We mould and assemble our own toys and sell them through supermarkets and toy chains. The range lacks a small remote-control robot that plays soccer on the living-room floor, for children of six and up.

1. Volume is 200,000 a year. It is a cheap toy: where two ways both work, take the cheaper.
2. It looks like a robot, with head, body, arms and legs. It stands 150 mm high, within 3 mm, and weighs at most 200 g. With its arms down it fits a carton floor of 140 x 90 mm.
3. It drives forwards and backwards and turns on the spot either way, on smooth indoor floors, at 0.25 to 0.35 m/s. Any faster and a six-year-old loses it.
4. It moves a 25 mm ball of up to 4 g along the floor and keeps it through a gentle turn.
5. It obeys our existing 38 kHz infrared handset from any side at 3 m. Its eyes light up and it plays tunes.
6. It runs at 3.7 V, takes 1.9 W on average and gives an hour's mixed play per charge. Our 5 V charging lead has a 3.5 x 1.35 mm barrel plug. It must not drive while charging.
7. Children pose the arms by hand: raised sideways through at least 60 degrees, elbows bent at least 75 degrees each way, hands turned. The arms stay put while it drives.
8. It must pass EN 71-1 and EN IEC 62115. We also want it to take a 90 N pull on any arm or leg, a 100 N push down over one leg, and a 0.85 m drop. The cell must not be reachable without a tool.
9. Lint must stay out of the drive, and a wheel held fast must not break it.
10. We have a tool room, moulding, welding, pad printing and assembly lines. Our suppliers do springs, stampings, die castings, turned and headed parts, rubber, electronics, motors and packaging.

## Design

**What the floor, the ball and the child ask**

Driving is the easy load. If all of a 200 g robot stood on two driven wheels with a friction of 1, each could push 0.98 N before it slipped. The hard loads come from the child: 90 N on a limb, 100 N over one leg, a wheel held fast, and a drop.

Turning on the spot either way settles the drive. A single motor with a wheel that swings only in reverse is cheaper, but it turns one way and only while backing. I take two motors, one in each leg, and steer by their difference.

For the ball, a kicker would need a third actuator and more current. A pocket between the knees costs nothing. The legs stand 33.4 mm apart, which leaves 4.2 mm each side of the ball. It rests against the pelvis with its centre about 33 mm ahead of the robot's middle, so the knees reach almost to its front and hold it in a turn. Reversing leaves it behind.

**Fitting a drive into a kneeling leg**

Kneeling legs are long and low, which suits a 130-size motor: 25 mm long, 20.1 mm across and 15.1 mm over its flats. Set crosswise with its 9 mm shaft it would need a leg about 37 mm wide. Laid along the leg, tilted 10 degrees, it fits a leg 24 mm wide, but the drive must then turn a corner.

A worm does that in one step. At about 35% efficiency it would give 0.7 mN m x 41.5 x 0.35 = 10 mN m at the wheel, and slipping a wheel takes 0.98 N x 11 mm = 10.8 mN m. For the same push it also draws twice the current of a spur train. I use an 8-tooth pinion on a 24-tooth crown gear, then three 10:24 spur stages, which makes 41.5:1. At 70% that gives 20 mN m rated. At 10,500 rpm a 22 mm wheel runs at 0.29 m/s. One spur stage fewer would give 0.70 m/s, twice the limit. But 10,500 rpm is the speed under the full 20 mN m, and a wheel slips at 10.8. On the floor the motor runs nearer its free 13,000 rpm, which is 0.36 m/s, or 0.41 on a full cell at 4.2 V. The controller must read the cell's voltage and pulse the motors to a mean of 3.3 V, which gives 0.36 x 3.3 / 3.7 = 0.32 m/s with a nominal motor.

With the wheel held, the driver limits each motor to 1.3 A, or 2.4 mN m, which is 70 mN m at the output gear. On its 6 mm pitch radius that is 11.6 N. The root bears 11.6 x 0.825 x 6 / (3.1 x 0.757²) = 32 MPa, half of acetal's yield, so I leave out a slip clutch. The gears are moulded acetal, module 0.5, with full-round roots.

The shafts could sit in the leg shells, but those are large curved ABS pieces and the gears have only 0.05 mm taken off each for backlash. A separate two-piece PA6 case holds the motor and every shaft, should keep lint out, and can be run before it goes into a leg. Three gears spin on 1.5 mm steel pins in blind holes.

The axle turns in the case. It is headed steel, because a stepped part at 400,000 a year is slow to turn from bar. Its 3.2 mm collar runs in the case, and wheel and output gear press up to the collar's two shoulders. With 100 N on one wheel the 2.5 mm seat bears 100 x 1.5 / 1.53 = 98 MPa at the hub. If the bearing carries at its middle, the gear's shoulder sees about 160 MPa. Cold-headed wire takes about 340.

A plain acetal roller runs 25.8 mm ahead of each wheel, under the middle of the motor. It slides sideways in a turn, so I keep it narrow, crowned and slippery. Fixed fins at knee and heel sit 1.2 mm above the floor and catch the robot when it rocks.

**Limbs that must not come off**

Each leg enters the pelvis by a hollow spigot 18 mm long and 10 mm high, with two lugs behind the pelvis's wall. At 90 N each lug bends at 45 x 1.5 / 11.2 = 6 MPa, so the lugs are not the weak place. The leg's own 1.3 mm wall is. I thicken it behind the spigot, add eleven ribs and a stringer, and run a screw through the spigot into the gear case. I estimate 70 to 100 N for the shell without that screw.

The arms need friction. A tight fit of plastic on plastic with 0.1 mm of interference vanishes with 0.1 mm of moulding error. I squeeze a 1.5 mm O-ring by 0.25 to 0.3 mm in every joint, so the same error only changes the grip. A 12 g arm at 30 mm asks at most 3.5 N mm; I expect 15 to 50. In a straight 90 N pull the outer half's elbow boss bears 45 x 3.15 / 6.0 = 24 MPa. Upper arm, forearm halves and hand are the same piece on both sides, turned round, which saves tools.

**Shells, sight and sound**

At this volume the outer shells are injection-moulded ABS, 1.1 to 1.5 mm thick. Head, torso and pelvis part front and rear. The legs part side to side, so that the shafts lie along the draw and the gearbox drops in. Only chest, back and upper arm need slides.

A receiver behind the visor would lose the handset whenever the robot turned away. Mine looks up through a smoked polycarbonate crown. Two LEDs shine through the visor, and a 28 mm speaker sits behind 13 holes in the back of the head.

The cell is a 600 mAh pouch, strapped into the chest against foam. The main board is screwed into the back, where slide switch and charging socket come through. Two motors at their limit and the rest draw 2.9 A, only 3% under the 3 A of the cell's plug and the switch. The driver's tolerance and the speaker's peaks can pass that, so the motors' limit must come down, or plug and switch be stronger, before boards are ordered. The controller keeps the motors asleep while the lead is live.

**Putting it together and taking stock**

Gearboxes are closed first, then legs, arms and head. The legs go into the front of the pelvis and its rear closes on them. Cell, pelvis, head and arms are laid in the chest. Two wires pass through each hip and seven through the neck, with loops long enough to plug in while the back is held off; the cell's plug goes in last. The back hooks under the helmet and takes two screws at the waist. Service undoes those two, then the strap's two, and peels the cell off its foam tape.

The hold on the motors' voltage isn't yet in the model that follows; it holds up the release of the main board, not of the moulds. Nor is the hand's thicker wall, which holds up the hand's mould.

Against the brief:

- Height: met, 150 mm.
- Carton: met, about 121 x 78 mm with the arms down.
- Mass: I estimate 187 g; to be weighed.
- Speed: missed as it stands, with up to 0.41 m/s on a full cell; about 0.32 once the motors' voltage is held, which must be set to keep fast and slow motors within 0.25 to 0.35. Turning on the spot: the two drives allow it; the rollers' drag is to be tested.
- Ball: pushed and held by the pocket; how gentle a turn it needs is to be tested.
- Handset at 3 m: to be tested. Eyes and tunes: met.
- Running time: 2.22 Wh / 1.9 W = 1.2 h, to be tested. Steady hard driving at 1 A gives only 36 minutes.
- Charging lead: met, by a 3.5 x 1.35 mm socket. No driving on charge: met; the switch joins the cell to robot or charger, never both.
- Arms: met for range, with 73 degrees of lift and 86 each way at the elbow, and hands that turn right round. The grip is to be tested. An arm must be lifted before it swings right round.
- 90 N pull: missed at the hand's open grip, which bears 90 x 6.65 / 11.2 = 53 MPa where ABS yields at about 45; its 2.1 mm wall must be thickened. The rest is to be tested. The leg's wall is a weak spot too, and the hip screw's share there must be worked out; the shoulder's two-piece stub also bends. I want first mouldings of all three pulled.
- 100 N push: axle and rollers hold by calculation (a roller's stub bears at most 50 x 2.6 / 2.65 = 49 MPa, and acetal yields at about 65); gear case and shells are to be tested.
- Drop and both standards: to be tested.
- Cell behind screws: met as assembled; after drop and pull, to be tested.
- Lint: the closed case should keep it out; to be tested.
- Held wheel: the spur teeth hold the steady stall by calculation; the rotor's shock at a sudden stop must still be worked out. The pressed joints and the motor's heat are to be tested.
- Cost: not costed.

A little sink may show where bosses meet the outer walls. The voice chip's pinout must be confirmed with its supplier before boards are ordered.

design.py (build123d, millimetres) builds the pieces and their assembly, and ends with product, the parts list, where each made piece names the folder of its shop programs. Its other words: bodies: what moves as one, the first standing still; joins: how the copies of a body hold; joints: a tree, each at 0 in the pose drawn; flexible: thin and springy; stops: copies that meet at the end of a range; couples: gears, screws, belts and cables; rolls: how it runs on the floor; cables: drawn only; order: each copy with the way it comes from, and how far; show: about six seconds of the product at work; set: formed after fitting; along: threaded on before the wire is fixed; yearly: how many are made in a year; spec: the ratings, loads, sizes and flows of such a product; drives: what moves each axis; tools: tool points with their payload. Part 1 of 3:

FILE: design.py
"""Remote-controlled a moulded toy that kneels on two leg pods, each with its own motor, gear train and wheel.
It faces -y and its left side is +x. Head, torso and pelvis part at right angles to y, the legs at right angles to x."""

import math
from bisect import bisect
from functools import cache
from itertools import accumulate

from build123d import *


# ---- Moulding and screws
WALL = 1.5
DRAFT = 0.7
PLAY, RUNNING = 0.1, 0.2  # between pieces that lie still, and in a pivot
TIGHT, CRUSH = 0.04, 0.06  # interference of a pressed shaft, and of a round peg across the flats of its hexagonal socket
SNUG, RIB_T = 0.02, 1  # interference of a crush rib or pad, and the thickness of a rib
FAR = 45  # a reach that passes any wall
SCREW_D, SCREW_L, SHORT_SCREW_L, PILOT_D, SHANK_D = 2, 8, 6, 1.6, 2.2  # tapping screws 2 x 8, and 2 x 6 for boards and gear cases
BOSS_D, TUBE_D, WELL_D, SEAT = 4.1, 6.4, 4.2, 1.5  # the screw's boss, the tube round its well, the well and its floor
PEG_D, PEG_L, PEG_POST_D = 2.2, 3, 3
GATE_D, GATE_LAND, GATE_SUNK = 0.8, 0.2, 0.4  # a pin gate, the floor round a gate, and the depth of the dimple or relief that takes its vestige

# ---- Head, about its own seam
HEAD_Y = 1.5  # the seam lies behind the torso's
HELMET = (  # z, half width, depth of the front, depth of the rear
    (94, 15.2, 19, 12), (96, 18, 21.6, 15.8), (99, 21.1, 24.4, 19.9), (103, 23.9, 27, 23.6), (109, 26.4, 29.2, 27), (116, 27.5, 30.1, 28.8),
    (123, 27.2, 29.7, 28.8), (130, 25.4, 27.8, 27.1), (136, 22.3, 24.4, 23.9), (141, 18.1, 19.8, 19.4), (145, 12.3, 13.5, 13.2), (147.2, 6.5, 7.1, 7))
HEAD_FOOT, HEAD_MID = 95.5, 118.5
NECK_D, NECK_W, NECK_T, NECK_FLANGE = 32.6, 14, 13, 2  # the collar, and the spigot in it
NECK_RAIL_X, NECK_RAIL_L = 4, 15.5  # level rails on collar and helmet, fore and aft of the spigot
COLLAR_GATE = ((NECK_W + NECK_D) / 4, 3.6)  # x and width of the gates of chest and back, under the helmet
RIDGE_R, RIDGE_TURN, RIDGE_D, RIDGE_L = 20.8, 39, 17, 37  # swellings beside the crown: centre from the helmet's middle, angle from upright, size
VISOR_Z, VISOR_W, VISOR_H, VISOR_PROUD, VISOR_T = 117.1, 43, 28.2, 0.3, 1.2
RIM_W, RIM_PROUD = 1.9, 0.6
VISOR_SEAT, VISOR_BACK, VISOR_FLANGE, VISOR_PEG_D, VISOR_TAB_D = WALL + 0.12, 15.8, 1.6, 2.2, 5.2
VISOR_STAKES = ((0, 16.8, 18.3), (10.5, 14.6, 17.5), (10.5, -14.6, 16.9), (0, -16.8, 17.5))  # x and height from the visor's middle, and the peg's end before it is melted
STAKE_D, STAKE_H = 3.8, 0.9  # the head that is melted on each peg
CROWN = ((4.6, -22.2), (9.1, -15), (9.5, 0), (9.1, 13.5), (4.4, 20))  # half outline in plan
CROWN_STEP = ((5.6, -10), (6.8, -7), (6.8, 6), (5.6, 9))
CROWN_PROUD, STEP_PROUD, CROWN_WINDOW = 1.2, 2.2, (8.6, 4, -6)  # the window's width, length and y
CROWN_R = 0.9  # round its edge
SHELF_Z, CROWN_SUNK, CROWN_LUG = 141.4, 0.4, (7.8, 11.6, 6)  # the lug reaches from x to x, and so far along y
EAR_Z, EAR_R, EAR_FLANGE_R = 116.7, 10.9, 11.9
EAR_FLOOR, EAR_FOOT, EAR_LIP = 21.9, 22.9, 23.9  # x of the pocket's floor and of the flange's faces
EAR_FACE = ((25.9, 10.8), (27.4, 8.9), (27.5, 8.3), (28.5, 8), (28.9, 7.3), (28.7, 6.5))  # x, radius
EAR_DISH = 27.7
EAR_GATE_X = 11.4  # the flat on the flange that carries the gate
HEAD_SCREW, HEAD_PEG = (17.2, 136), (15.5, 101.3)
HEAD_CORED = (10.5, 12.5, 6.3)  # depth to the wall of the screws' pilots, the pegs' sockets and the eye board's pilots
SOUND_Z, SOUND_D, SOUND_PITCH = 120.2, 1.7, 5
SPEAKER_Y = 21.8
EYE_Y, EYE_T, EYE_SCREW, EYE = -14, 1.2, (7.2, 136.2), (10, 121.5)  # front of the eye board; its screws and lamps
EYE_BOARD = ((11.5, 115.5), (12.5, 116.5), (12.5, 135), (10, 139), (5.3, 139), (4.3, 140), (4.3, 143))  # half outline, with a tongue for the receiver
RECEIVER_Z = 141.3  # the infrared receiver looks up through the crown's window

# ---- Torso
TORSO = (  # z, half width, depth of the chest, depth of the back
    (41, 23.5, 29.6, 17), (46, 24.3, 31, 18), (52, 25, 32.4, 19), (58, 25.6, 33.3, 19.5), (65, 26.4, 33.6, 20), (72, 27.1, 32.3, 20.3), (78, 27, 29.3, 20.3),
    (83.5, 25.7, 24, 19.6), (87.8, 23.8, 17.6, 18), (91, 21, 10.8, 14.5), (92.5, 17.3, 6.2, 10), (93, 13.5, 3.6, 6))
CHEST_FULL, BACK_FULL = 2.4, 2.7  # 2 is an ellipse, 4 a rounded box
PACK = ((49, 15.2, 22.3), (60, 16.8, 26), (74, 18.2, 28.4), (83, 18.6, 28.5), (88.5, 18, 26.8), (91.2, 16.5, 22.5), (92.3, 13.5, 16))  # z, half width, depth
WAIST_Z, BELT_Z = 51.7, 57
HEM = ((4.3, 43.8), (6, 45), (19.5, WAIST_Z), (FAR, WAIST_Z))  # half outlines, seen from the front
BELT = ((6, 50.3), (19, BELT_Z), (FAR, BELT_Z))
BREAST = ((0, 53), (7, 54), (11.5, 57.5), (16.5, 62.5), (22.5, 67.5), (FAR, 78))
BUCKLE = ((5.2, 41.6), (8.8, 49.3), (7, 56.6))
COLLAR = ((0, -28.6), (9.5, -26), (15, -21), (18.4, -13.5), (19.4, -5.5), (19.6, 2))  # half outlines in plan
CRESCENT = ((0, -29.3), (6.5, -27.9), (11, -23.5), (13, -16), (13.5, -7))
COLLAR_Z, YOKE_Z = 73, 89.6
BREAST_PROUD, BELT_PROUD, COLLAR_PROUD, CRESCENT_PROUD, BUCKLE_PROUD = 0.45, 0.9, 1.2, 2.2, 2.2
BELT_BEVEL, BUCKLE_BEVEL = 0.7, 25
TORSO_SCREW, TORSO_PEG = (21.6, 60), (17.6, 88.6)
TORSO_CORED = (17, 13, 10)  # depth to the wall of the pilots for the body's and the strap's screws, and of the pegs' sockets
SNAP_X, SNAP_Z, SNAP_BARB, SNAP_NOSE, CATCH_L = (9.3, 13.2), (90.1, 92.4), 0.7, 2.4, 3.2  # two hooks of the back catch in the chest's collar, under the helmet
SNAP_ROOM = 0.15  # between barb and catch with the seam shut
WAIST_RAIL_W, WAIST_RAIL_L = 5, {1: 32, -1: 22}  # rails under the floor, which stand on the pelvis's rim fore and aft
SWITCH_Z, SWITCH_SLOT, JACK_Z, JACK_HOLE_D = 82.5, (10.4, 5), 72, 5.2
PANEL_W, PANEL_Z, PANEL_DEEP = 12.8, (66, 90), 0.3  # the sunk panel round switch and socket
BOARD_Y, BOARD_Z, BOARD_T, BOARD_W, BOARD_EDGES = 17.5, 73, 1.2, 29, (-18, 15.5)  # rear face, origin, sizes, and lower and upper edge of the main board
BOARD_SCREWS, BOARD_CORED = ((-10.8, 12.2), (10.2, -14.3)), (8.2, 5.5)  # from its origin, and the depth of their pilots to the wall
CELL_Y, CELL_Z, CELL_RIB_X, PAD_W, PAD_T, PAD_SQUEEZE = -7, 70.6, 7.5, 24, 2, 0.3  # rear face and centre of the cell; its foam pad leaves room to swell
STRAP_SCREW, STRAP_L, STRAP_W, STRAP_T = (21, 68.5), 47, 9, 2

# ---- Pelvis
PELVIS = (  # z, half width, depth of the front, depth of the rear, fullness of the front
    (11, 20.5, 10, 8, 3.2), (14, 22.3, 18, 15, 3.2), (19, 23.4, 22.8, 19, 3.2), (28, 24, 26.3, 21, 3.1), (38, 24, 28.6, 21.5, 2.8), (46, 23.6, 30, 21.6, 2.4), (54, 24.3, 31.8, 21.6, 2.4))
PELVIS_REAR_FULL = 2.1
CROTCH_X, CROTCH_Z, ARCH_Z, CROTCH_R, ARCH_R, ARCH_EDGE_R = 16.5, 12, 46.6, 5, 6, 1.8
DIMPLE_W, DIMPLE_TOP, DIMPLE_DEEP = 13, 29, 0.45
BORDER_W, BORDER_GROOVE, BORDER_DEEP, BORDER_END = 2.4, 0.7, 0.3, 19  # a groove sets off the border of each arch
HOOK_X, HOOK_L, HOOK_FLANGE = 17.4, 18, 2.2  # hooks that stand in the torso's floor
PELVIS_SCREW_Z, PELVIS_PEG = 16.2, (12.6, 42)
PELVIS_CORED = 16.5  # depth to the wall of the screw's pilot and the pegs' sockets
HIP_Y, HIP_Z, HIP_LUG, HIP_LUG_T, HIP_LUG_TOP = (-12, 6), (17.5, 27.5), 3, 3, 26  # the leg's spigot in the pelvis, and its two lugs
HIP_PAD = ((-18, 15.5), (11.5, 15.5), (11.5, 24), (7.5, 28.4), (-14.4, 28.4), (-18, 24))  # the face that bears on the pelvis
HIP_POCKET, HIP_WIRE_WAY = (-9.8, 3.8, 19.2, 26.1), 7  # the spigot's hollow from y to y and z to z, and the length of the opening in its floor
HIP_SCREW, HIP_SEAT_X, HIP_PLATE_X, HIP_RIB_X = (0.8, 24), -12.5, -9.6, -8.4  # a screw in the spigot ties the thickened wall to the gear case
HIP_PLATE = ((-19, 10.5), (13, 10.5), (13, 22.8), (9.3, 27.6), (-15.3, 27.6), (-19, 23.4))  # behind the wall, clear of the thigh cover
HIP_RIBS, HIP_STRINGER = [-18.6 + 3.4 * k for k in range(11)], (-21, 24, 16, 17.2)

# ---- Legs, about the left leg's seam: x is outward
LEG_X, LEG_WALL, SOLE_Z = 28.7, 1.3, 4.3
LEG = (  # z, inner side, outer side, knee, heel, fullness
    (3.6, -8.4, 8.4, -37.6, 26.5, 4), (6.2, -10.8, 10.8, -41.5, 30.3, 4), (9.5, -11.8, 11.9, -43.8, 32.3, 4), (14, -12, 12.2, -44.7, 32.7, 4),
    (20, -12, 12, -43.9, 30.3, 4), (26, -11.8, 11.6, -41.6, 25.7, 3.9), (32, -11.4, 10.8, -37.7, 19.4, 3.6), (37, -10.7, 9.4, -33.4, 12.9, 3.2),
    (41, -9.6, 7.5, -29, 6.5, 2.8), (44, -7.8, 5.1, -23.9, 0.1, 2.5), (46, -5.4, 2.5, -18.2, -5.8, 2.2), (46.6, -3.7, 0.8, -15.2, -8.8, 2))
RIM_OUTER = ((-50, 30.6), (-37, 30.9), (-29, 29), (-21, 24.3), (-13, 19.8), (-4, 17.6), (6, 18.4), (13, 22), (19, 25.6), (26, 26.8), (38, 26.8))  # the boot's top edge: y, z
RIM_INNER = ((-50, 30.6), (-37, 30.9), (-30, 28.6), (-23, 24.6), (-19, 25.6), (-15, 29.6), (-4, 30.2), (8, 29.6), (12, 26.6), (18, 26), (26, 26.8), (38, 26.8))
RIM_R = 1
SKIRT_FRONT, SKIRT_REAR, SKIRT_LOW = 28.2, 24, 15.3  # the thigh cover's lower edge
SKIRT_OUTER = ((-50, SKIRT_FRONT), (-31, SKIRT_FRONT - 0.1), (-28, 25.8), (-12, 16.8), (-7, SKIRT_LOW), (6, SKIRT_LOW), (12, 18.5), (18, SKIRT_REAR), (38, SKIRT_REAR))
SKIRT_INNER = ((-50, SKIRT_FRONT), (-31, SKIRT_FRONT - 0.1), (-24, 22.3), (-20, 22.8), (-15.5, 27.9), (9.5, 27.9), (12.5, SKIRT_REAR), (38, SKIRT_REAR))
LEDGES = {1: ((-32.5, SKIRT_FRONT - 0.1, 7.9), (-3, SKIRT_LOW, 9.3), (19.3, SKIRT_REAR, 7.6)), -1: ((-32.5, SKIRT_FRONT - 0.1, 8.3), (19.3, SKIRT_REAR, 7.6))}  # y, z, x
LACES, LACE_X, LACE_L, LACE_PROUD = ((-24.6, 2.3), (-29.9, 2), (-34.2, 1.7)), -0.4, 7, 0.8  # y and width in plan
THIGH_GATE = (-3, 3, 0.8)  # y, width and height of the gate on the skirt
THIGH_SEAM = (0.5, 0.2)  # width and depth of the line along the thigh's ridge
SKID_Y, SKID_Z, SKID_D, SKID_W = (-40.3, 29.3), 5.3, 8.2, 3.2
LEG_SCREWS, LEG_CORED = ((-38.5, 12.3), (27, 12.3)), 12
ROLLER, ROLLER_D, ROLLER_W, STUB_D, STUB_L = (-21.3, 4.8), 9.6, 3.6, 3, 2.6
BLISTER_X = 8.3

# ---- Drive, in the left leg's coordinates
WHEEL, WHEEL_D, WHEEL_X, HUB_D, TYRE_STRETCH = (4.5, 11), 22, (-7.6, -2.6), 17, 0.025
MODULE, PINION_TEETH, SMALL_TEETH, LARGE_TEETH = 0.5, 8, 10, 24
PINION_SHIFT, SHIFT, BACKLASH, BORE_PLAY, PIN_PLAY = 0.4, 0.3, 0.05, 0.15, 0.1  # backlash is taken off each gear
ROOT_ROUND = 0.6 * MODULE  # height of the full-round root between two teeth
STEP = MODULE * (SMALL_TEETH + LARGE_TEETH) / 2
SPUR_RATIO, CROWN_RATIO = LARGE_TEETH / SMALL_TEETH, LARGE_TEETH / PINION_TEETH
RATIO = CROWN_RATIO * SPUR_RATIO**3  # 41.5
TRAIN_TURNS = (18, 112, 146)  # direction from each shaft to the next, from the axle up
SHAFTS = list(accumulate(TRAIN_TURNS, lambda p, a: (p[0] + STEP * math.cos(math.radians(a)), p[1] + STEP * math.sin(math.radians(a))), initial=WHEEL))
GEAR_X, GEAR_TOP = (0, 3.55, 5.5), (3.1, 5.05, 6.7)  # inner and outer faces of the output, second and first wheel; 0.45 lies between them
THRUST_W, THRUST_H, END_PLAY = 0.75, 0.35, 0.1  # the pad round each shaft in the case, on which its gear runs, and the play at each end
CROWN_FOOT, CROWN_X, CROWN_RING = 2.1, (2.3, 3.1), (5.8, 6.8)  # the crown gear's thrust face, its disc, and the radii of its teeth
CROWN_CLEAR = 0.55  # round its disc, whose rim carries the gate
MOTOR_X, MOTOR_TILT, MOTOR_BACK = -0.5, 10, 11.5  # the motor's front lies this far from the crown gear's pin
MOTOR_PLAY = 0.05  # the motor's boss sets the crown gear's mesh
PINION_AT, PINION_HUB = 2.5, 0.9  # the hub's gated end stands clear of the motor's boss
GEAR_GATE, TYRE_GATE = (3.2, 0), (9.1, 0)  # on the outer face of a spur wheel, and on the tyre's flank
PIN_D, PIN_L, PIN_X, PIN_CAP = 1.5, 8, (-1.3, -0.2, -0.2), 0.7  # inner ends of the second, first and crown gear's pins
AXLE_D, COLLAR_D, JOURNAL_D, AXLE_CHAMFER = 2.5, 3.2, 2, 0.2  # seats of hub and gear, the collar between them that runs in the case, and the outer journal
AXLE_X = (WHEEL_X[0], -3.6, GEAR_X[0] - 0.2, GEAR_TOP[0], 6.8)  # its ends and steps
BEARING_D, BEARING_X = 5.6, -3.4  # the collar's bearing reaches into the wheel's dish
CASE_X, CASE_PLATE, CASE_WALL, CASE_CLEAR = -0.3, 1.7, 1.1, 0.2  # the gear case's seam, its inner plate, its walls, and the room round a gear
CRADLE_W, CRADLE_TOP, CRADLE_LIP = 12.6, 13, 7.7  # width over the cradle, length of its upper half, and where its rear lip begins
MOTOR_KEY = (-19, -14)  # along the motor, from its front
CASE_SCREWS, CASE_PEGS, CASE_EAR_D = ((-4.2, 35.2), (21.2, 18.6)), ((-11.8, 9), (21.1, 8.5)), 4.4
MOTOR_STAY, CASE_STAY = (-26.5, 19.5, 22.4), (15.5, 20, 23.5)  # ribs of the leg that bear on the motor's flats and on the case's plate: y, and z to z

# ---- Arms: the shoulder's x is its swing axis, and each link hangs down its own z
SHOULDER, SHOULDER_TILT = (34, 83.3), 19
BALL_D, BALL_FLAT, BALL_CHEEK, BALL_SKIRT_D, SOCKET_D = 26.2, 8.3, 10.7, 23, (24.4, 29)
CHEEK_R = 2  # the blend round the ball's flat cheek
TRUNNION_D, TRUNNION_L, TRUNNION_FLANGE = 8, 3.5, (12, 1.4)
SLOT_W, SLOT_END, DISC_D, DISC_W, DISC_END = 6.7, 145, 22.4, 6.3, 146
PIVOT_D, PIVOT_FACE_D, LINK_HUB_D, EYE_D, EYE_FACE_D = 4.4, 7.8, 10.8, 4, 9  # the lift's pivot, its faces and the link's hub; the elbow's pivot and faces
CORD, LIFT_RING_D = 1.5, 5  # each arm joint is held by an O-ring with this cord
RING_SEAT, RING_WIDTH, RING_DEPTH = 1.25, 2, 1  # height and width of the seat round a peg, and depth of the groove in a face
UPPER_ARM, LINK_W, LINK_T, LINK_NECK = 22, 8.4, 8.6, 8.2
FOREARM = (  # z, half width, half depth
    (-23, 7.9, 8.2), (-20, 9, 9.7), (-16, 9.5, 10.5), (-11, 9.5, 10.7), (-5, 9, 10), (0, 8.1, 8.3), (3.3, 7, 6), (4.8, 6, 3.6))
FOREARM_FULL, WRIST_Z, FOREARM_SCREW_Z, FOREARM_SPIGOT = 2.8, -21.5, -11.8, 0.6
CUFF = ((8.4, -8), (10.3, -14.5), (11.1, -21), (11.4, -27.2), (10.2, -27.2), (9.5, -24.5), (8.2, -21.6), (7, -20.5), (7, -8))  # radius, z
CUFF_W, CUFF_TOP = 13.6, -11
HAND_Z, HAND_D, HAND_BORE, HAND_W, HAND_SLIT, SLIT_TURN = -30.7, 15.4, 11.2, 15.2, 3.4, 45
WRIST_D, WRIST_COLLAR_D, WRIST_HEAD = 5, 9.4, (9, 1.4)
POSES = {1: (40, 1, 42, -5), -1: (-13, 10, 79, 0)}  # swing, lift, elbow and wrist of the left and right arm
LIFT_RANGE, ELBOW_RANGE = (-3, 70), (-86, 86)

# ---- Bought units
MOTOR_D, MOTOR_FLATS, MOTOR_L, MOTOR_CAP, MOTOR_TABS, MOTOR_TAB_X = 20.1, 15.1, 25, 5, 3, 6.6  # size 130
MOTOR_SHAFT_D, MOTOR_SHAFT_L, MOTOR_BOSS_D, MOTOR_BOSS_H = 2, 9, 6.1, 1.6
CELL_T, CELL_W, CELL_L, CELL_BOARD, CELL_LEADS = 6, 30, 37, 4, 7  # pouch cell 603035
SPEAKER_D, SPEAKER_H, SPEAKER_RIM, SPEAKER_RIM_H, SPEAKER_TRAY, SPEAKER_FLOOR, SPEAKER_CUP, SPEAKER_VENT = 28, 5, 2, 0.6, 2.6, 22, 13.5, 2.2
RECEIVER_BODY, RECEIVER_LENS, RECEIVER_PITCH, RECEIVER_HOLE_D = (5, 2.8, 7), (4, 2.5), 2.54, 0.9  # the lens: diameter, and distance from the body's end
SWITCH_BODY, SWITCH_LEVER, SWITCH_TRAVEL, SWITCH_PITCH, SWITCH_HOLE_D = (12.7, 6.9, 8), (4, 3, 4), 4, 4.7, 1.6
JACK_W, JACK_H, JACK_MOUTH, JACK_PIN, JACK_PITCH, JACK_LEG_D = 6.4, 9, 3.9, 1.3, 4.6, 1.2  # for a 3.5 x 1.35 barrel plug, 9.5 long

PINION_L = MOTOR_SHAFT_L - PINION_AT  # it is pressed on until flush with the shaft's end
LEAN = math.tan(math.radians(DRAFT))
FRONT = Plane.XZ  # distances from it run forward
SIDE = Plane.YZ  # distances from it run outward on the left
UP = Plane.XY
MOTOR = Plane((MOTOR_X, SHAFTS[3][0] - MOTOR_BACK * math.cos(math.radians(MOTOR_TILT)), SHAFTS[3][1] - MOTOR_BACK * math.sin(math.radians(MOTOR_TILT))),
              x_dir=Vector(0, 0, 1).rotate(Axis.X, MOTOR_TILT), z_dir=Vector(0, 1, 0).rotate(Axis.X, MOTOR_TILT))
MOTOR_SIDE = Plane((0, MOTOR.origin.Y, MOTOR.origin.Z), x_dir=MOTOR.z_dir, z_dir=(1, 0, 0))
LOW = (Align.CENTER, Align.CENTER, Align.MIN)
HIGH = (Align.CENTER, Align.CENTER, Align.MAX)


# ---------------------------------------------------------------- Features
def smooth(rows, count):
    """Rows at even steps on smooth curves through the given ones."""
    steps = [math.hypot(b[0] - a[0], max(abs(v - u) for u, v in zip(a[1:5], b[1:5]))) for a, b in zip(rows, rows[1:])]
    rates = [[(v - u) / h for u, v in zip(a, b)] for a, b, h in zip(rows, rows[1:], steps)]
    slopes = [rates[0], *([(p * k + q * h) / (h + k) for p, q in zip(a, b)] for a, b, h, k in zip(rates, rates[1:], steps, steps[1:])), rates[-1]]
    run, out = [0, *accumulate(steps)], []
    for i in range(count):
        along = i * run[-1] / (count - 1)
        k = min(bisect(run, along), len(steps)) - 1
        t, h = (along - run[k]) / steps[k], steps[k]
        out.append([(1 + 2 * t) * (1 - t) ** 2 * a + t * (1 - t) ** 2 * h * p + t * t * (3 - 2 * t) * b + t * t * (t - 1) * h * q
                    for a, b, p, q in zip(rows[k], rows[k + 1], slopes[k], slopes[k + 1])])
    return out


def ring(z, x0, x1, y0, y1, full, start, count):
    """Points round a level section, from the angle start."""
    turns = [math.radians(start + 360 * k / count) for k in range(count)]
    reach = [(abs(math.cos(t)) ** full + abs(math.sin(t)) ** full) ** (-1 / full) for t in turns]
    return [Vector((x0 + x1 + (x1 - x0) * r * math.cos(t)) / 2, (y0 + y1 + (y1 - y0) * r * math.sin(t)) / 2, z) for t, r in zip(turns, reach)]


@cache
def hull(rows, inset, start, levels=15, around=24, fine=60):
    """A loft through level sections (z, x0, x1, y0, y1, fullness), sunk by inset square to its surface; a negative inset raises it."""
    grid = [ring(*row, start, around) for row in smooth(rows, fine + 1)]
    normal = lambda i, j: (grid[i][(j + 1) % around] - grid[i][j - 1]).cross(grid[min(i + 1, fine)][j] - grid[max(i - 1, 0)][j]).normalized()
    lines = [[grid[i][j] - normal(i, j) * inset for i in range(fine + 1)] for j in range(around)]
    heights = [[p.Z for p in line] for line in lines]
    mean = [sum(z) / around for z in zip(*heights)]

    def between(values, keys, key):
        k = min(max(bisect(keys, key), 1), fine)
        return values[k - 1] + (values[k] - values[k - 1]) * ((key - keys[k - 1]) / (keys[k] - keys[k - 1]))

    first = between(range(fine + 1), mean, max(rows[0][0] + inset, *(h[0] for h in heights)))
    last = between(range(fine + 1), mean, min(rows[-1][0] - inset, *(h[-1] for h in heights)))
    zs = [between(mean, range(fine + 1), first + (last - first) * k / (levels - 1)) for k in range(levels)]
    return Solid.make_loft([Wire([Edge.make_spline([between(line, h, z) for line, h in zip(lines, heights)], periodic=True, parameters=list(range(around + 1)))]) for z in zs])


def both(half):
    """A whole outline from its left half."""
    return [*half, *((-u, v) for u, v in half[::-1] if u)]


def pair(place):
    return [place, (-place[0], place[1])]


def drafted(plane, sketch, start, end, angle):
    """The sketch extruded from start to end, measured from the plane. It has its size at start, and grows by the draft angle; a negative angle narrows it."""
    base, way = plane.offset(start), plane.z_dir * math.copysign(1, end - start)
    with BuildPart() as body:
        with BuildSketch(base):
            add(sketch)
        extrude(amount=abs(end - start), dir=way)
        if angle:
            draft([f for f in body.faces() if abs(f.normal_at().dot(way)) < 0.5], Plane(base.origin, z_dir=way), -angle)
    return body.part


def prism(plane, outline, start, end, angle=-DRAFT, radius=0):
    with BuildSketch() as sketch:
        area = sum(a[0] * b[1] - b[0] * a[1] for a, b in zip(outline, [*outline[1:], outline[0]]))
        Polygon(*(outline if area > 0 else outline[::-1]), align=None)
        if radius:
            fillet(sketch.vertices(), radius)
    return drafted(plane, sketch.sketch, start, end, angle)


def block(plane, u0, u1, v0, v1, start, end, angle=-DRAFT, radius=0):
    return prism(plane, [(u0, v0), (u1, v0), (u1, v1), (u0, v1)], start, end, angle, radius)


def post(plane, at, d, start, end, angle=DRAFT):
    """A round boss or hole, d across at start."""
    length = abs(end - start)
    base = Plane(plane.from_local_coords((*at, start)), x_dir=plane.y_dir.rotate(Axis((0, 0, 0), plane.z_dir), 40), z_dir=plane.z_dir * math.copysign(1, end - start))
    return Solid.make_cone(d / 2, d / 2 + length * math.tan(math.radians(angle)), length, base) if angle else Solid.make_cylinder(d / 2, length, base)


def slot(plane, a, b, d, start, end, angle=DRAFT):
    """A boss that runs from a to b, into the wall."""
    with BuildSketch() as sketch:
        SlotCenterPoint(((a[0] + b[0]) / 2, (a[1] + b[1]) / 2), b, d)
    return drafted(plane, sketch.sketch, start, end, angle)


def tied(plane, at, wall, d, start, end):
    """A round boss, and the rib that ties it to the wall."""
    return [post(plane, at, d, start, end, 0.55), slot(plane, at, wall, RIB_T, start, end, 0.55)]


def turned(profile, axis=Axis.Z):
    """A solid of revolution from (radius, place along the axis)."""
    with BuildPart() as body:
        radial = Vector(0, 1, 1) if axis.direction.X else Vector(-1, 2, 0)
        with BuildSketch(Plane(axis.position, x_dir=radial, z_dir=radial.cross(axis.direction))):
            Polygon(*profile, align=None)
        revolve(axis=axis)
    return body.part


def within(shape, *tools):
    """What the tools have inside the shape."""
    with BuildPart() as common:
        add(list(tools))
        add(shape, mode=Mode.INTERSECT)
    return common.part


def other_hand(shape):
    with BuildPart() as mirrored:
        add(shape)
        mirror(about=Plane.YZ, mode=Mode.REPLACE)
    return mirrored.part


def pilot(plane, at, face, way, depth=SCREW_L + 1):
    """The cored hole that a screw cuts its thread in; way is where its point goes."""
    return post(plane, at, PILOT_D + 0.08, face - way * 0.5, face + way * depth, -0.55)


def well(plane, at, way, face=0, depth=FAR):
    """The screw's well and the hole for its shank, behind the face that it clamps."""
    return [post(plane, at, WELL_D, face - way * SEAT, face - way * depth, 0.55), post(plane, at, SHANK_D, face + way, face - way * 2 * SEAT, 0)]


def peg(plane, at, way, d=PEG_D):
    """A peg with its lead-in, which stands out of the seam toward way."""
    return [post(plane, at, d, -way * 0.3, way * (PEG_L - 0.5), 0), post(plane, at, d, way * (PEG_L - 0.5), way * PEG_L, -30)]


def socket(plane, at, way, depth=7):
    """The hole that locates a peg; behind the fit it is cored on with draft."""
    return [post(plane, at, PEG_D + PLAY, -way, way * (PEG_L - 0.4), 0), post(plane, at, PEG_D + PLAY, way * (PEG_L - 0.4), way * depth, -1)]


def gripping_socket(plane, at, way, depth):
    """A hexagonal hole, whose flats a round peg crushes."""
    with BuildSketch() as hexagon:
        with Locations(at):
            RegularPolygon((PEG_D - CRUSH) / 2, 6, major_radius=False)
    return [drafted(plane, hexagon.sketch, -way, way * (PEG_L - 0.4), 0), drafted(plane, hexagon.sketch, way * (PEG_L - 0.4), way * depth, -1)]


# ---------------------------------------------------------------- Head; way is 1 for the front half and -1 for the rear
def helmet(way, inset, start=None):
    return hull(tuple((z, -x, x, -(front if way > 0 else rear), front if way > 0 else rear, 2) for z, x, front, rear in HELMET), inset, start or 90 * way)


@cache
def head_form(way, inset):
    """Half of the helmet, standing on its flat foot."""
    return within(helmet(way, inset), block(FRONT, -FAR, FAR, HEAD_FOOT + inset, 2 * HEAD_MID, -way * bool(inset), way * FAR))


def neck(way, grow, z0, z1):
    """The half of the neck's spigot that lies on one side of a seam."""
    return block(FRONT, -NECK_W / 2 - grow, NECK_W / 2 + grow, z0, z1, 0, way * (NECK_T / 2 + grow))


def crown_outline(outline, grow):
    return [(x + grow * math.copysign(1, x), y + grow * (y > 0) - grow * (y < 0)) for x, y in both(outline)]


def crown_opening(grow):
    return prism(UP, crown_outline(CROWN, grow), SHELF_Z - 8, SHELF_Z + 12, 0)


def ear_pocket():
    profile = [(0, EAR_FLOOR - 1), (EAR_R - 2, EAR_FLOOR - 1), (EAR_R - 2, EAR_FOOT - PLAY - 0.1), (EAR_FLANGE_R + 0.1, EAR_FOOT - PLAY),
               (EAR_FLANGE_R + 0.1, EAR_LIP + PLAY), (EAR_R + PLAY, EAR_LIP + PLAY + 0.05), (EAR_R + PLAY, FAR), (0, FAR)]
    return [turned(profile, Axis.X).moved(Location((0, 0, EAR_Z), (0, 0, turn))) for turn in (0, 180)]


def ridge(side, way):
    with BuildPart() as swelling:
        with BuildSketch(Plane.XY):
            Ellipse(RIDGE_D / 2, RIDGE_L / 2)
            split(bisect_by=Plane.YZ, keep=Keep.BOTTOM)
        revolve(axis=Axis.Y)
    turn = Rot(0, side * RIDGE_TURN - 90, 0)
    return swelling.part.moved(Pos(0, 0, HEAD_MID) * turn * Pos(RIDGE_R, 0, 0))


def collar_gate_relief(way):
    """A groove under the helmet's foot, which slides over the collar's gates."""
    x, reach = COLLAR_GATE[0], COLLAR_GATE[1] / 2 + 2 * GATE_LAND
    return block(FRONT, x - reach, x + reach, HEAD_FOOT - 1, HEAD_FOOT + GATE_SUNK, -way, way * NECK_D, DRAFT)


def head_half(way, raised, inner):
    """What both halves share: helmet, ridges, neck spigot, ear pockets, crown opening with its shelves, and the posts of the pegs."""
    foot = HEAD_FOOT - PLAY - WALL
    with BuildPart() as half:
        add(head_form(way, 0))
        add(within(block(FRONT, -FAR, FAR, HEAD_MID, 2 * HEAD_MID, 0, way * FAR, 0), ridge(1, way), ridge(-1, way)))
        if raised:
            add(raised)
        add([neck(way, 0, foot - 1, HEAD_FOOT + 1), neck(way, NECK_FLANGE, foot - PLAY - WALL, foot - PLAY)])
        rails = [block(FRONT, x - 0.6, x + 0.6, HEAD_FOOT - PLAY - SNUG, HEAD_FOOT + 1, 0, way * (NECK_RAIL_L - HEAD_Y), 0) for x in (NECK_RAIL_X, -NECK_RAIL_X)]
        crush_x = NECK_W / 2 + NECK_FLANGE / 2
        crush_ribs = [block(FRONT, x - RIB_T / 2, x + RIB_T / 2, foot - 1, foot + SNUG + way * LEAN * HEAD_Y, 0, way * (NECK_T / 2 + NECK_FLANGE - 0.2)) for x in (crush_x, -crush_x)]
        add(rails + crush_ribs)  # they grip the collar between them
        add(head_form(way, WALL), mode=Mode.SUBTRACT)
        add(neck(way, -WALL, foot - 2 * WALL, HEAD_FOOT + 2 * WALL), mode=Mode.SUBTRACT)  # way for the wires
        seats = [block(FRONT, s * EAR_FLOOR, s * FAR, EAR_Z - 20, EAR_Z + 20, 0, way * 25, DRAFT) for s in (1, -1)]
        shelves = [block(FRONT, s * CROWN_LUG[0], s * 20, SHELF_Z - 1.3, SHELF_Z - 0.15, 0, way * 18, DRAFT) for s in (1, -1)]
        posts = [post(FRONT, at, PEG_POST_D if way > 0 else BOSS_D, 0, way * 22) for at in pair(HEAD_PEG)]
        add(within(head_form(way, WALL / 2), *seats, *posts, *shelves))
        add(crown_opening(PLAY), mode=Mode.SUBTRACT)
        add(within(head_form(way, WALL / 2), *inner))
        add(block(FRONT, -FAR, FAR, 0, 2 * HEAD_MID, 0, -way * FAR, 0), mode=Mode.SUBTRACT)
        add([*ear_pocket(), collar_gate_relief(way)], mode=Mode.SUBTRACT)
    return half.part


def visor_oval(grow):
    """The visor's outline, grown all round, with draft toward the front. It has its size where it crosses the helmet."""
    with BuildPart() as body:
        for depth in (8, FAR):
            lean = grow + (20 - depth) * math.tan(math.radians(1))
            with BuildSketch(FRONT.offset(depth)):
                with Locations((0, VISOR_Z)):
                    Ellipse(VISOR_W / 2 + lean, VISOR_H / 2 + lean)
        loft(ruled=True)
    return body.part


VISOR_PEGS = {at: tip for x, z, tip in VISOR_STAKES for at in pair((x, VISOR_Z + z))}
HELMET_CENTRE = (0, HEAD_MID)


def outward(at, centre, length):
    """The place that lies so much further from the centre."""
    k = 1 + length / math.dist(at, centre)
    return tuple(c + (a - c) * k for a, c in zip(at, centre))


@cache
def head_front_blank():
    """As moulded, with the visor's pegs still straight."""
    rim = within(helmet(1, -RIM_PROUD), visor_oval(RIM_W))
    bosses = [part for at in pair(HEAD_SCREW) for part in tied(FRONT, at, outward(at, HELMET_CENTRE, 5), BOSS_D, 0, 20)]
    eye_posts = [post(FRONT, at, BOSS_D, -EYE_Y, 28) for at in pair(EYE_SCREW)]
    with BuildPart() as front:
        add(head_half(1, rim, bosses + eye_posts))
        add(within(helmet(1, WALL / 2), *[post(FRONT, at, VISOR_PEG_D - 0.1, tip, 30) for at, tip in VISOR_PEGS.items()]))
        add(visor_oval(2 * PLAY), mode=Mode.SUBTRACT)
        add([pilot(FRONT, at, 0, 1, HEAD_CORED[0]) for at in pair(HEAD_SCREW)], mode=Mode.SUBTRACT)
        add([pilot(FRONT, at, -EYE_Y, 1, HEAD_CORED[2]) for at in pair(EYE_SCREW)], mode=Mode.SUBTRACT)
        add([p for at in pair(HEAD_PEG) for p in peg(FRONT, at, -1)])
    return front.part


@cache
def make_head_front():
    """The pegs are heat-staked over the visor's tabs."""
    under = VISOR_SEAT + VISOR_T + 0.01
    with BuildPart() as heads:
        add(within(helmet(1, under), *[post(FRONT, at, STAKE_D, tip - 1, 30, 0) for at, tip in VISOR_PEGS.items()]))
        add(helmet(1, under + STAKE_H), mode=Mode.SUBTRACT)
    with BuildPart() as front:
        add(head_front_blank())
        add(within(helmet(1, under + STAKE_H / 2), *[post(FRONT, at, VISOR_PEG_D + 0.4, tip - 1, 30, 0) for at, tip in VISOR_PEGS.items()]), mode=Mode.SUBTRACT)
        add(heads.part)
    return front.part


@cache
def make_head_rear():
    tubes = [post(FRONT, at, TUBE_D, 0, -22) for at in pair(HEAD_SCREW)]
    with BuildPart() as seat:  # ring rib for the speaker
        add(post(FRONT, (0, SOUND_Z), SPEAKER_D + 2.4, 2 - SPEAKER_Y, -30))
        add(post(FRONT, (0, SOUND_Z), SPEAKER_D + 2 * PLAY, -SPEAKER_Y, 3 - SPEAKER_Y), mode=Mode.SUBTRACT)
        add(post(FRONT, (0, SOUND_Z), SPEAKER_D - 2 * SPEAKER_RIM, 1 - SPEAKER_Y, -31, -DRAFT), mode=Mode.SUBTRACT)
    with BuildPart() as rear:
        add(head_half(-1, None, [*tubes, seat.part]))
        add([cut for at in pair(HEAD_SCREW) for cut in well(FRONT, at, 1)], mode=Mode.SUBTRACT)
        add([cut for at in pair(HEAD_PEG) for cut in socket(FRONT, at, -1, HEAD_CORED[1])], mode=Mode.SUBTRACT)
        with Locations(Plane((0, SPEAKER_Y, SOUND_Z), x_dir=(1, 0, 0), z_dir=(0, 1, 0))):
            Cylinder(SOUND_D / 2, 10, align=LOW, mode=Mode.SUBTRACT)
            for ring_no in (1, 2):
                with PolarLocations(ring_no * SOUND_PITCH, 4 * ring_no):
                    Cylinder(SOUND_D / 2, 10, align=LOW, mode=Mode.SUBTRACT)
    return rear.part


@cache
def make_visor():
    with BuildPart() as flange:  # with six tabs for the head's pegs
        add(visor_oval(VISOR_FLANGE))
        add([post(FRONT, at, VISOR_TAB_D, 9, FAR - 1, 0) for at in VISOR_PEGS])
        add(block(FRONT, -VISOR_W / 2 + 0.6, VISOR_W / 2 - 0.6, 0, 2 * VISOR_Z, 0, FAR, 0), mode=Mode.INTERSECT)
    with BuildPart() as visor:
        add(within(helmet(1, -VISOR_PROUD), visor_oval(0)))
        add(within(helmet(1, VISOR_SEAT), flange.part))
        add(helmet(1, VISOR_SEAT + VISOR_T), mode=Mode.SUBTRACT)
        add(within(helmet(1, VISOR_T - VISOR_PROUD), visor_oval(-VISOR_T)), mode=Mode.SUBTRACT)
        add(block(FRONT, -FAR, FAR, 0, 2 * VISOR_Z, 0, VISOR_BACK, 0), mode=Mode.SUBTRACT)
        add([post(FRONT, at, VISOR_PEG_D + 1.5 * PLAY, 5, FAR, 0) for at in VISOR_PEGS], mode=Mode.SUBTRACT)
    return visor.part


def dome(inset):
    """The top of the helmet, front and rear together, closed over the crown."""
    rows = [(z, -x, x, -front, rear, 2) for z, x, front, rear in HELMET if z > HEAD_MID]
    return hull((*rows, (147.9, -2, 2, -2.2, 2.2, 2)), inset, 0, 12)


@cache
def make_crown():
    (width, length, y), (root, tip, reach) = CROWN_WINDOW, CROWN_LUG
    with BuildPart() as crown:
        add(within(dome(-CROWN_PROUD), crown_opening(0)))
        fillet(crown.faces().filter_by(GeomType.BSPLINE).sort_by(SortBy.AREA)[-1].outer_wire().edges().filter_by(GeomType.BSPLINE), CROWN_R)
        add(within(dome(-STEP_PROUD), prism(UP, both(CROWN_STEP), SHELF_Z + 4, SHELF_Z + 10, -8, 1.5)))
        with BuildPart(mode=Mode.SUBTRACT):
            add(block(UP, -width / 2, width / 2, y - length / 2, y + length / 2, SHELF_Z + 5, SHELF_Z + 12, 2, 1))
            add(dome(0.2 - CROWN_PROUD), mode=Mode.SUBTRACT)
        with BuildPart(mode=Mode.SUBTRACT):
            add(dome(CROWN_SUNK))
            add([block(UP, s * root, s * tip, -reach, reach, SHELF_Z, SHELF_Z + 8, DRAFT) for s in (1, -1)], mode=Mode.SUBTRACT)  # leaves two legs
        add(within(dome(WALL + 0.25), *[block(UP, s * (root + 1), s * tip, 0.5 - reach, reach - 0.5, SHELF_Z, SHELF_Z + 8) for s in (1, -1)]))  # lugs
    return crown.part


@cache
def make_ear():
    """About its own axis z, with the helmet's middle at z = 0."""
    rim_x, rim_r = EAR_FACE[-1]
    with BuildPart() as ear:
        with BuildSketch(Plane.XZ):
            with BuildLine():
                Polyline((0, EAR_DISH - WALL), (rim_r + 0.6, rim_x - 1.7), (EAR_R - 1.6, EAR_FACE[0][0] - 1), (EAR_R - 1.5, EAR_FOOT + 0.1), (EAR_FLANGE_R, EAR_FOOT), (EAR_FLANGE_R, EAR_LIP),
                         (EAR_R, EAR_LIP), *[(r, x) for x, r in EAR_FACE])
                TangentArc((0, EAR_DISH), (rim_r, rim_x), tangent=(1, 0))
                Line((0, EAR_DISH), (0, EAR_DISH - WALL))
            make_face()
        revolve(axis=Axis.Z)
        split(bisect_by=SIDE.offset(EAR_GATE_X), keep=Keep.BOTTOM)
    return ear.part


# ---------------------------------------------------------------- Torso; way is 1 for the chest and -1 for the back
def trunk(way, inset):
    return hull(tuple((z, -x, x, -(front if way > 0 else rear), front if way > 0 else rear, CHEST_FULL if way > 0 else BACK_FULL) for z, x, front, rear in TORSO), inset, 90 * way)


def backpack(inset):
    return hull(tuple((z, -x, x, -y, y, 4) for z, x, y in PACK), inset, -90, 12)


def shoulder_place(side):
    return Location((side * SHOULDER[0], 0, SHOULDER[1]), (0, -side * SHOULDER_TILT, 0))


def shoulder_plane(side):
    """Square to the swing axis, through the ball's centre, looking outward."""
    return Plane(shoulder_place(side).position, x_dir=(0, 1, 0), z_dir=Vector(side, 0, 0).rotate(Axis.Y, -side * SHOULDER_TILT))


def shoulder_front(side):
    """The seam's plane, with u along the swing axis."""
    return Plane(shoulder_place(side).position, x_dir=Vector(1, 0, 0).rotate(Axis.Y, -side * SHOULDER_TILT), z_dir=(0, -1, 0))


SOCKET_AT = BALL_FLAT + PLAY


@cache
def torso_form(way, inset):
    """Half of the torso with its neck collar, shoulder sockets, raised plates and backpack. An inset gives the room inside, which follows the thick plates."""
    past = -way * bool(inset)
    with BuildPart() as form:
        add(trunk(way, inset))
        if way > 0:
            add(chest_plates(inset))
        elif not inset:
            add(back_plates())
        if way < 0:
            add(backpack(inset))
        add(post(UP, (0, 0), NECK_D - 2 * inset, HEAD_FOOT - 11, HEAD_FOOT + 1, 0))
        add([post(shoulder_plane(s), (0, 0), SOCKET_D[0] - 2 * inset, 1 - SOCKET_AT, -SOCKET_AT - 9, math.degrees(math.atan((SOCKET_D[1] - SOCKET_D[0]) / 20))) for s in (1, -1)])
        add([block(shoulder_front(s), -s * (SOCKET_AT + inset), s * 10, -16, 20, 0, way * 25, DRAFT) for s in (1, -1)], mode=Mode.SUBTRACT)
        top = HEAD_FOOT - PLAY - inset
        foot = [*HEM, (FAR, top)] if way > 0 and not inset else [(FAR, WAIST_Z + inset), (FAR, top)]
        add(prism(FRONT, both(foot), past, way * FAR), mode=Mode.INTERSECT)
    return form.part


def shrunk(half, inset):
    """A half outline, moved toward its inside by inset."""
    line = [Vector(-half[1][0], half[1][1]), *map(Vector, half), Vector(half[-1])]
    return [tuple(p + (b - a).normalized().rotate(Axis.Z, 90) * inset)[:2] for a, p, b in zip(line, line[1:], line[2:])]


def collar(outline, proud, inset):
    """A step round the neck, with an upright edge."""
    outline = shrunk(outline, inset)
    with BuildPart() as step:
        with BuildSketch(UP.offset(COLLAR_Z)):
            with BuildLine():
                edge = Spline(*outline[::-1], *[(-x, y) for x, y in outline[1:]])
                Line(edge @ 1, edge @ 0)
            make_face()
        extrude(amount=HEAD_FOOT + 2 - COLLAR_Z, dir=(0, 0, 1))
        add(trunk(1, inset - proud), mode=Mode.INTERSECT)
    return step.part


def belt(way, outline):
    with BuildPart() as band:
        add(within(trunk(way, -BELT_PROUD), prism(FRONT, outline, -2 * way, way * FAR, -2)))
        chamfer([e for e in band.edges().filter_by(GeomType.LINE, reverse=True) if (e @ 0.5).Z > HEM[1][1]], BELT_BEVEL)
    return band.part


def chest_plates(inset):
    with BuildPart() as plates:
        if not inset:
            add(within(trunk(1, -BREAST_PROUD), prism(FRONT, both([*BREAST, (FAR, 2 * WAIST_Z)]), -2, FAR, -2)))
        add(collar(COLLAR, COLLAR_PROUD, inset))
        add(collar(CRESCENT, CRESCENT_PROUD, inset))
        if not inset:
            add(belt(1, both([*BELT, (FAR, 30)])))
            add(within(trunk(1, -BUCKLE_PROUD), prism(FRONT, both(BUCKLE), 29, FAR - 8, -BUCKLE_BEVEL)))
    return plates.part


def buckle_pocket(grow):
    """It cores the buckle out from behind, under the floor."""
    x, low, high = BUCKLE[0][0] - 1.2 + grow, HEM[0][1] + WALL + 0.4 - grow, WAIST_Z - 0.8 + grow
    return within(trunk(1, WALL - BUCKLE_PROUD - grow), block(FRONT, -x, x, low, high, 28, FAR - 8, -1))


def back_plates():
    return [belt(-1, both([(FAR, BELT_Z), (FAR, 30)])), within(trunk(-1, -COLLAR_PROUD), block(FRONT, -19.5, 19.5, YOKE_Z, 2 * WAIST_Z, 2, -18, -2))]


def waist_notch(way):
    x = HOOK_X + WALL + PLAY + 0.1
    return block(FRONT, -x, x, WAIST_Z - 1, WAIST_Z + WALL + 1, -way, way * (HOOK_L / 2 + PLAY))


def neck_notch(way):
    x = NECK_W / 2 + PLAY + 0.1
    return block(FRONT, -x, x, HEAD_FOOT - WALL - 1, HEAD_FOOT + 1, -way, way * (NECK_T / 2 + PLAY) - HEAD_Y)


SWING_RING_AT = BALL_FLAT + TRUNNION_L - 0.25 - RING_WIDTH / 2


def trunnion_hole(side):
    """The journal, and behind it the seat of the friction ring."""
    steps = ((TRUNNION_D + RUNNING, SOCKET_AT - 1), (TRUNNION_D + 2 * RING_SEAT, SWING_RING_AT - RING_WIDTH / 2))
    return [post(shoulder_plane(side), (0, 0), d, -start, -SOCKET_AT - TRUNNION_L - 1, 0) for d, start in steps]


def torso_half(way, inner):
    with BuildPart() as half:
        add(torso_form(way, 0))
        add(torso_form(way, WALL), mode=Mode.SUBTRACT)
        bearings = [block(shoulder_front(s), -s * (SWING_RING_AT + RING_WIDTH / 2), -s * (SOCKET_AT + 1), -TRUNNION_D / 2 - 2.8, TRUNNION_D / 2 + 2.8, 0, way * 14, DRAFT) for s in (1, -1)]
        posts = [slot(FRONT, at, (at[0] * 1.08, at[1] + 3), PEG_POST_D if way > 0 else BOSS_D, 0, way * 20) for at in pair(TORSO_PEG)]
        add(within(torso_form(way, WALL / 2), *bearings, *posts, *inner))
        add([block(FRONT, x - 0.6, x + 0.6, HEAD_FOOT - 1, HEAD_FOOT - PLAY, way * 3, way * NECK_RAIL_L, 0) for x in (NECK_RAIL_X, -NECK_RAIL_X)])
        add([waist_notch(way), neck_notch(way), *trunnion_hole(1), *trunnion_hole(-1)], mode=Mode.SUBTRACT)
    return half.part


WAIST_RAIL_AT = HOOK_L / 2 + PLAY + 0.3


def waist_rail(way):
    """Its face falls with the pelvis's rim, so that the two wedge as the shell goes on."""
    start, end = WAIST_RAIL_AT, WAIST_RAIL_L[way]
    face = block(FRONT, -FAR, FAR, WAIST_Z - PLAY - SNUG - LEAN * start, WAIST_Z + 0.7, way * start, way * end, DRAFT)
    return within(face, block(FRONT, -WAIST_RAIL_W / 2, WAIST_RAIL_W / 2, WAIST_Z - 2, WAIST_Z + 2, 0, way * FAR))


def in_collar(inset, *tools):
    return within(post(UP, (0, 0), NECK_D - 2 * inset, SNAP_Z[0] - 2, HEAD_FOOT + FAR, 0), *tools)


NOTCH_Z = SNAP_Z[1] - SNAP_BARB

def snap_hook(side):
    """An arm from the back's collar, notched for the catch behind a 25 degree lead-in. It bends 0.6, with about 10 N; swinging the unscrewed back up unhooks it."""
    (x0, x1), (low, top), barb = (side * x for x in SNAP_X), SNAP_Z, -CATCH_L - SNAP_ROOM
    tip = barb - SNAP_NOSE
    nose = [(0, low), (tip, low + 0.1), (tip, NOTCH_Z - 0.15), (barb - 0.6, top), (barb, top), (barb, NOTCH_Z), (0, NOTCH_Z)]
    arm = within(torso_form(-1, WALL / 2), block(FRONT, x0, x1, low, top, 0, -25, 0.55))
    return [arm, within(prism(SIDE, nose, x0, x1, 0), block(FRONT, x0, x1, low - 1, HEAD_FOOT, 0, -tip + 1))]


def snap_catch(side):
    """The bar under the chest's collar that the hook catches behind."""
    return in_collar(WALL / 2, block(FRONT, side * SNAP_X[0], side * NECK_D, NOTCH_Z + 0.13, HEAD_FOOT - 1, 0, CATCH_L, 0.55))


def snap_window(side, top=HEAD_FOOT + 1):
    """The opening behind that bar, through which a slide forms it. The helmet covers it."""
    return in_collar(WALL, block(UP, side * (SNAP_X[0] - 0.1), side * NECK_D, -NECK_D, -CATCH_L, NOTCH_Z + 0.06, top, 0))


APRON_INSET = 0.5


@cache
def make_chest():
    bosses = [part for at in pair(TORSO_SCREW) for part in tied(FRONT, at, (at[0] * 1.2, at[1]), BOSS_D, 0, 28)]
    bosses += [part for at in pair(STRAP_SCREW) for part in tied(FRONT, at, (at[0] * 1.25, at[1]), BOSS_D, -CELL_Y, 28)]
    face, low, high = CELL_T + PAD_T * (1 - PAD_SQUEEZE) - CELL_Y, CELL_Z - CELL_W / 2 - 0.4, CELL_Z + CELL_W / 2 + 0.4
    with BuildPart() as ribs:  # the cell's pocket
        add([block(FRONT, s * CELL_RIB_X - 0.5, s * CELL_RIB_X + 0.5, WAIST_Z, 2 * WAIST_Z, 1 - CELL_Y, 36, 0.55) for s in (1, -1)])
        add(block(FRONT, -FAR, FAR, low, high, face, 0, 1), mode=Mode.SUBTRACT)
        add(block(FRONT, -FAR, FAR, WAIST_Z - 2, low + 1, HOOK_L / 2 + 1, 0, 1), mode=Mode.SUBTRACT)
    with BuildPart() as chest:
        add(torso_half(1, [*bosses, ribs.part]))
        add(within(trunk(1, APRON_INSET), block(FRONT, -FAR, FAR, 30, WAIST_Z, 0, FAR)), mode=Mode.SUBTRACT)  # the belt's point hangs in front of the pelvis
        add([waist_rail(1), snap_catch(1), snap_catch(-1)])
        add([buckle_pocket(0), snap_window(1), snap_window(-1)], mode=Mode.SUBTRACT)
        add([*[pilot(FRONT, at, 0, 1, TORSO_CORED[0]) for at in pair(TORSO_SCREW)], *[pilot(FRONT, at, -CELL_Y, 1, TORSO_CORED[1]) for at in pair(STRAP_SCREW)]], mode=Mode.SUBTRACT)
        add([p for at in pair(TORSO_PEG) for p in peg(FRONT, at, -1)])
    return chest.part


@cache
def make_cell_strap():
    """It holds the cell against its pad, and lies on it with z = 0."""
    with BuildPart() as strap:
        add(block(UP, -STRAP_L / 2, STRAP_L / 2, -STRAP_W / 2, STRAP_W / 2, 0, STRAP_T, -1, 2))
        add([post(UP, at, SHANK_D + PLAY, -1, STRAP_T + 1, 0) for at in pair((STRAP_SCREW[0], 0))], mode=Mode.SUBTRACT)
    return strap.part


SWITCH_COLLAR = BOARD_Y + SWITCH_BODY[2] + 0.3  # the slot's collar reaches in to the switch


def on_board(at):
    return at[0], BOARD_Z + at[1]


def switch_slot(grow, start, end, angle):
    length, width = SWITCH_SLOT
    return slot(FRONT, ((width - length) / 2, SWITCH_Z), ((length - width) / 2, SWITCH_Z), width + 2 * grow, start, end, angle)


@cache
def make_back():
    tubes = [post(FRONT, at, TUBE_D, 0, -22) for at in pair(TORSO_SCREW)]
    posts = [post(FRONT, on_board(at), BOSS_D, -BOARD_Y, -30) for screw in BOARD_SCREWS for at in pair(screw)]
    with BuildPart() as back:
        add(torso_half(-1, [*tubes, *posts, switch_slot(1.2, -SWITCH_COLLAR, -30, DRAFT)]))
        with BuildPart(mode=Mode.SUBTRACT):
            add(block(FRONT, -PANEL_W / 2, PANEL_W / 2, *PANEL_Z, -24, -32, 3, 1))
            add(backpack(PANEL_DEEP), mode=Mode.SUBTRACT)
        add([waist_rail(-1), *snap_hook(1), *snap_hook(-1)])
        add([cut for at in pair(TORSO_SCREW) for cut in well(FRONT, at, 1)], mode=Mode.SUBTRACT)
        add([pilot(FRONT, on_board(at), -BOARD_Y, -1, depth) for screw, depth in zip(BOARD_SCREWS, BOARD_CORED) for at in pair(screw)], mode=Mode.SUBTRACT)
        add([cut for at in pair(TORSO_PEG) for cut in gripping_socket(FRONT, at, -1, TORSO_CORED[2])], mode=Mode.SUBTRACT)
        add([switch_slot(0, 1 - SWITCH_COLLAR, -32, 2), post(FRONT, (0, JACK_Z), JACK_HOLE_D, -24, -32, 1)], mode=Mode.SUBTRACT)
        seat = JACK_W / 2 + 0.3
        add(block(FRONT, -seat, seat, JACK_Z - seat, JACK_Z + seat, -BOARD_Y - JACK_H - 0.25, -24, 2), mode=Mode.SUBTRACT)  # room for the charging socket
    return back.part


# ---------------------------------------------------------------- Pelvis; way is 1 for the front and -1 for the rear
def hips(way, inset):
    return hull(tuple((z, -x, x, -(front if way > 0 else rear), front if way > 0 else rear, full if way > 0 else PELVIS_REAR_FULL) for z, x, front, rear, full in PELVIS), inset, 90 * way, 12)


def arches(inset, top):
    """The pelvis seen from the front."""
    x, foot, arch = CROTCH_X - inset, CROTCH_Z + inset, ARCH_Z + inset
    with BuildSketch() as outline:
        Polygon(*both([(x, foot), (x, arch), (FAR, arch), (FAR, top)]), align=None)
        corners = lambda z: [v for v in outline.vertices() if abs(v.X) < CROTCH_X + 1 and abs(v.Y - z) < 0.01]
        fillet(corners(foot), CROTCH_R - inset)
        fillet(corners(arch), ARCH_R + inset)
    return outline.sketch


def border_groove(way):
    with BuildSketch() as line:
        add(arches(BORDER_W, WAIST_Z))
        add(arches(BORDER_W + BORDER_GROOVE, WAIST_Z + 1), mode=Mode.SUBTRACT)
        with Locations((0, BORDER_END)):
            Rectangle(2 * FAR, FAR, align=(Align.CENTER, Align.MAX), mode=Mode.SUBTRACT)
    with BuildPart() as groove:
        add(drafted(FRONT, line.sketch, -way, way * (FAR - 10), 0))
        add(hips(way, BORDER_DEEP), mode=Mode.SUBTRACT)
    return groove.part


@cache
def pelvis_form(way, inset, top=WAIST_Z - PLAY):
    """Half of the pelvis: a tub with an arch over each thigh."""
    arch = ARCH_Z + inset
    with BuildPart() as form:
        add(within(hips(way, inset), drafted(FRONT, arches(inset, top), 0, way * (FAR - 10), -DRAFT)))
        if not inset:
            skin = form.faces().filter_by(GeomType.BSPLINE).sort_by(SortBy.AREA)[-1]
            fillet([e for e in skin.edges() if (e @ 0.5).Z < arch + 0.5 and abs((e @ 0.5).Y) > 0.1], ARCH_EDGE_R)
    return form.part


def hip_notch(way, side):
    return block(FRONT, side * (CROTCH_X - WALL - 1), side * (CROTCH_X + 1), HIP_Z[0] - LEAN, HIP_Z[1] + LEAN, -way, -HIP_Y[way < 0] + way * PLAY)


def pelvis_half(way, inner):
    floor = WAIST_Z + WALL + PLAY + 0.05
    with BuildPart() as half:
        add(pelvis_form(way, 0))
        add(pelvis_form(way, WALL, WAIST_Z + 1), mode=Mode.SUBTRACT)
        webs = [block(FRONT, s * HOOK_X, s * (HOOK_X + WALL - 0.1), ARCH_Z - 4, WAIST_Z + 1, 0, way * 28, 0.55) for s in (1, -1)]
        posts = [slot(FRONT, at, (at[0] * 1.3, at[1]), PEG_POST_D if way > 0 else BOSS_D, 0, way * 30, 0.55) for at in pair(PELVIS_PEG)]
        add(within(pelvis_form(way, WALL / 2), *webs, *posts, *inner))
        tip, grip = HOOK_X + WALL + HOOK_FLANGE, WAIST_Z + WALL - SNUG  # a crush rib under the hook's tip draws the torso down on its rails
        hook = [(HOOK_X, WAIST_Z - 1), (HOOK_X + WALL, WAIST_Z - 1), (HOOK_X + WALL, floor), (tip - RIB_T - 0.2, floor), (tip - RIB_T, grip), (tip, grip), (tip, floor + WALL), (HOOK_X, floor + WALL)]
        add([prism(FRONT, [(s * u, v) for u, v in hook], 0, way * HOOK_L / 2) for s in (1, -1)])
        add([hip_notch(way, 1), hip_notch(way, -1), border_groove(way)], mode=Mode.SUBTRACT)
        with BuildPart(mode=Mode.SUBTRACT):  # the arched dimple
            add(slot(FRONT, (0, DIMPLE_TOP - DIMPLE_W / 2), (0, 0), DIMPLE_W, way * 14, way * 32, 3))
            add(hips(way, DIMPLE_DEEP), mode=Mode.SUBTRACT)
    return half.part


@cache
def make_pelvis_front():
    at = (0, PELVIS_SCREW_Z)
    with BuildPart() as front:
        add(pelvis_half(1, tied(FRONT, at, (0, CROTCH_Z), BOSS_D, 0, 26)))
        add(pilot(FRONT, at, 0, 1, PELVIS_CORED), mode=Mode.SUBTRACT)
        add([p for place in pair(PELVIS_PEG) for p in peg(FRONT, place, -1)])
    return front.part


@cache
def make_pelvis_rear():
    at = (0, PELVIS_SCREW_Z)
    with BuildPart() as rear:
        add(pelvis_half(-1, [post(FRONT, at, TUBE_D, 0, -24)]))
        add([*well(FRONT, at, 1), *[cut for place in pair(PELVIS_PEG) for cut in socket(FRONT, place, -1, PELVIS_CORED)]], mode=Mode.SUBTRACT)
    return rear.part


# ---------------------------------------------------------------- Legs; way is 1 for the outer shell and -1 for the inner
def pod(inset, start):
    return hull(LEG, inset, start, 18, 32)


def below_rim(way, inset):
    """What lies between the sole and the boot's top edge on one side of the seam, with draft on both."""
    rim, reach = RIM_OUTER if way > 0 else RIM_INNER, 15
    with BuildPart() as band:
        for x in (0, reach):
            lean = x * LEAN
            with BuildSketch(SIDE.offset(way * x)):
                with BuildLine():
                    Spline(*[(y, z - lean) for y, z in rim])
                    Polyline((rim[-1][0], rim[-1][1] - lean), (rim[-1][0], SOLE_Z + inset + lean), (rim[0][0], SOLE_Z + inset + lean), (rim[0][0], rim[0][1] - lean))
                make_face()
        loft(ruled=True)
    return band.part


@cache
def boot_form(way, inset):
    return within(pod(inset, 90 + 90 * way), below_rim(way, inset))
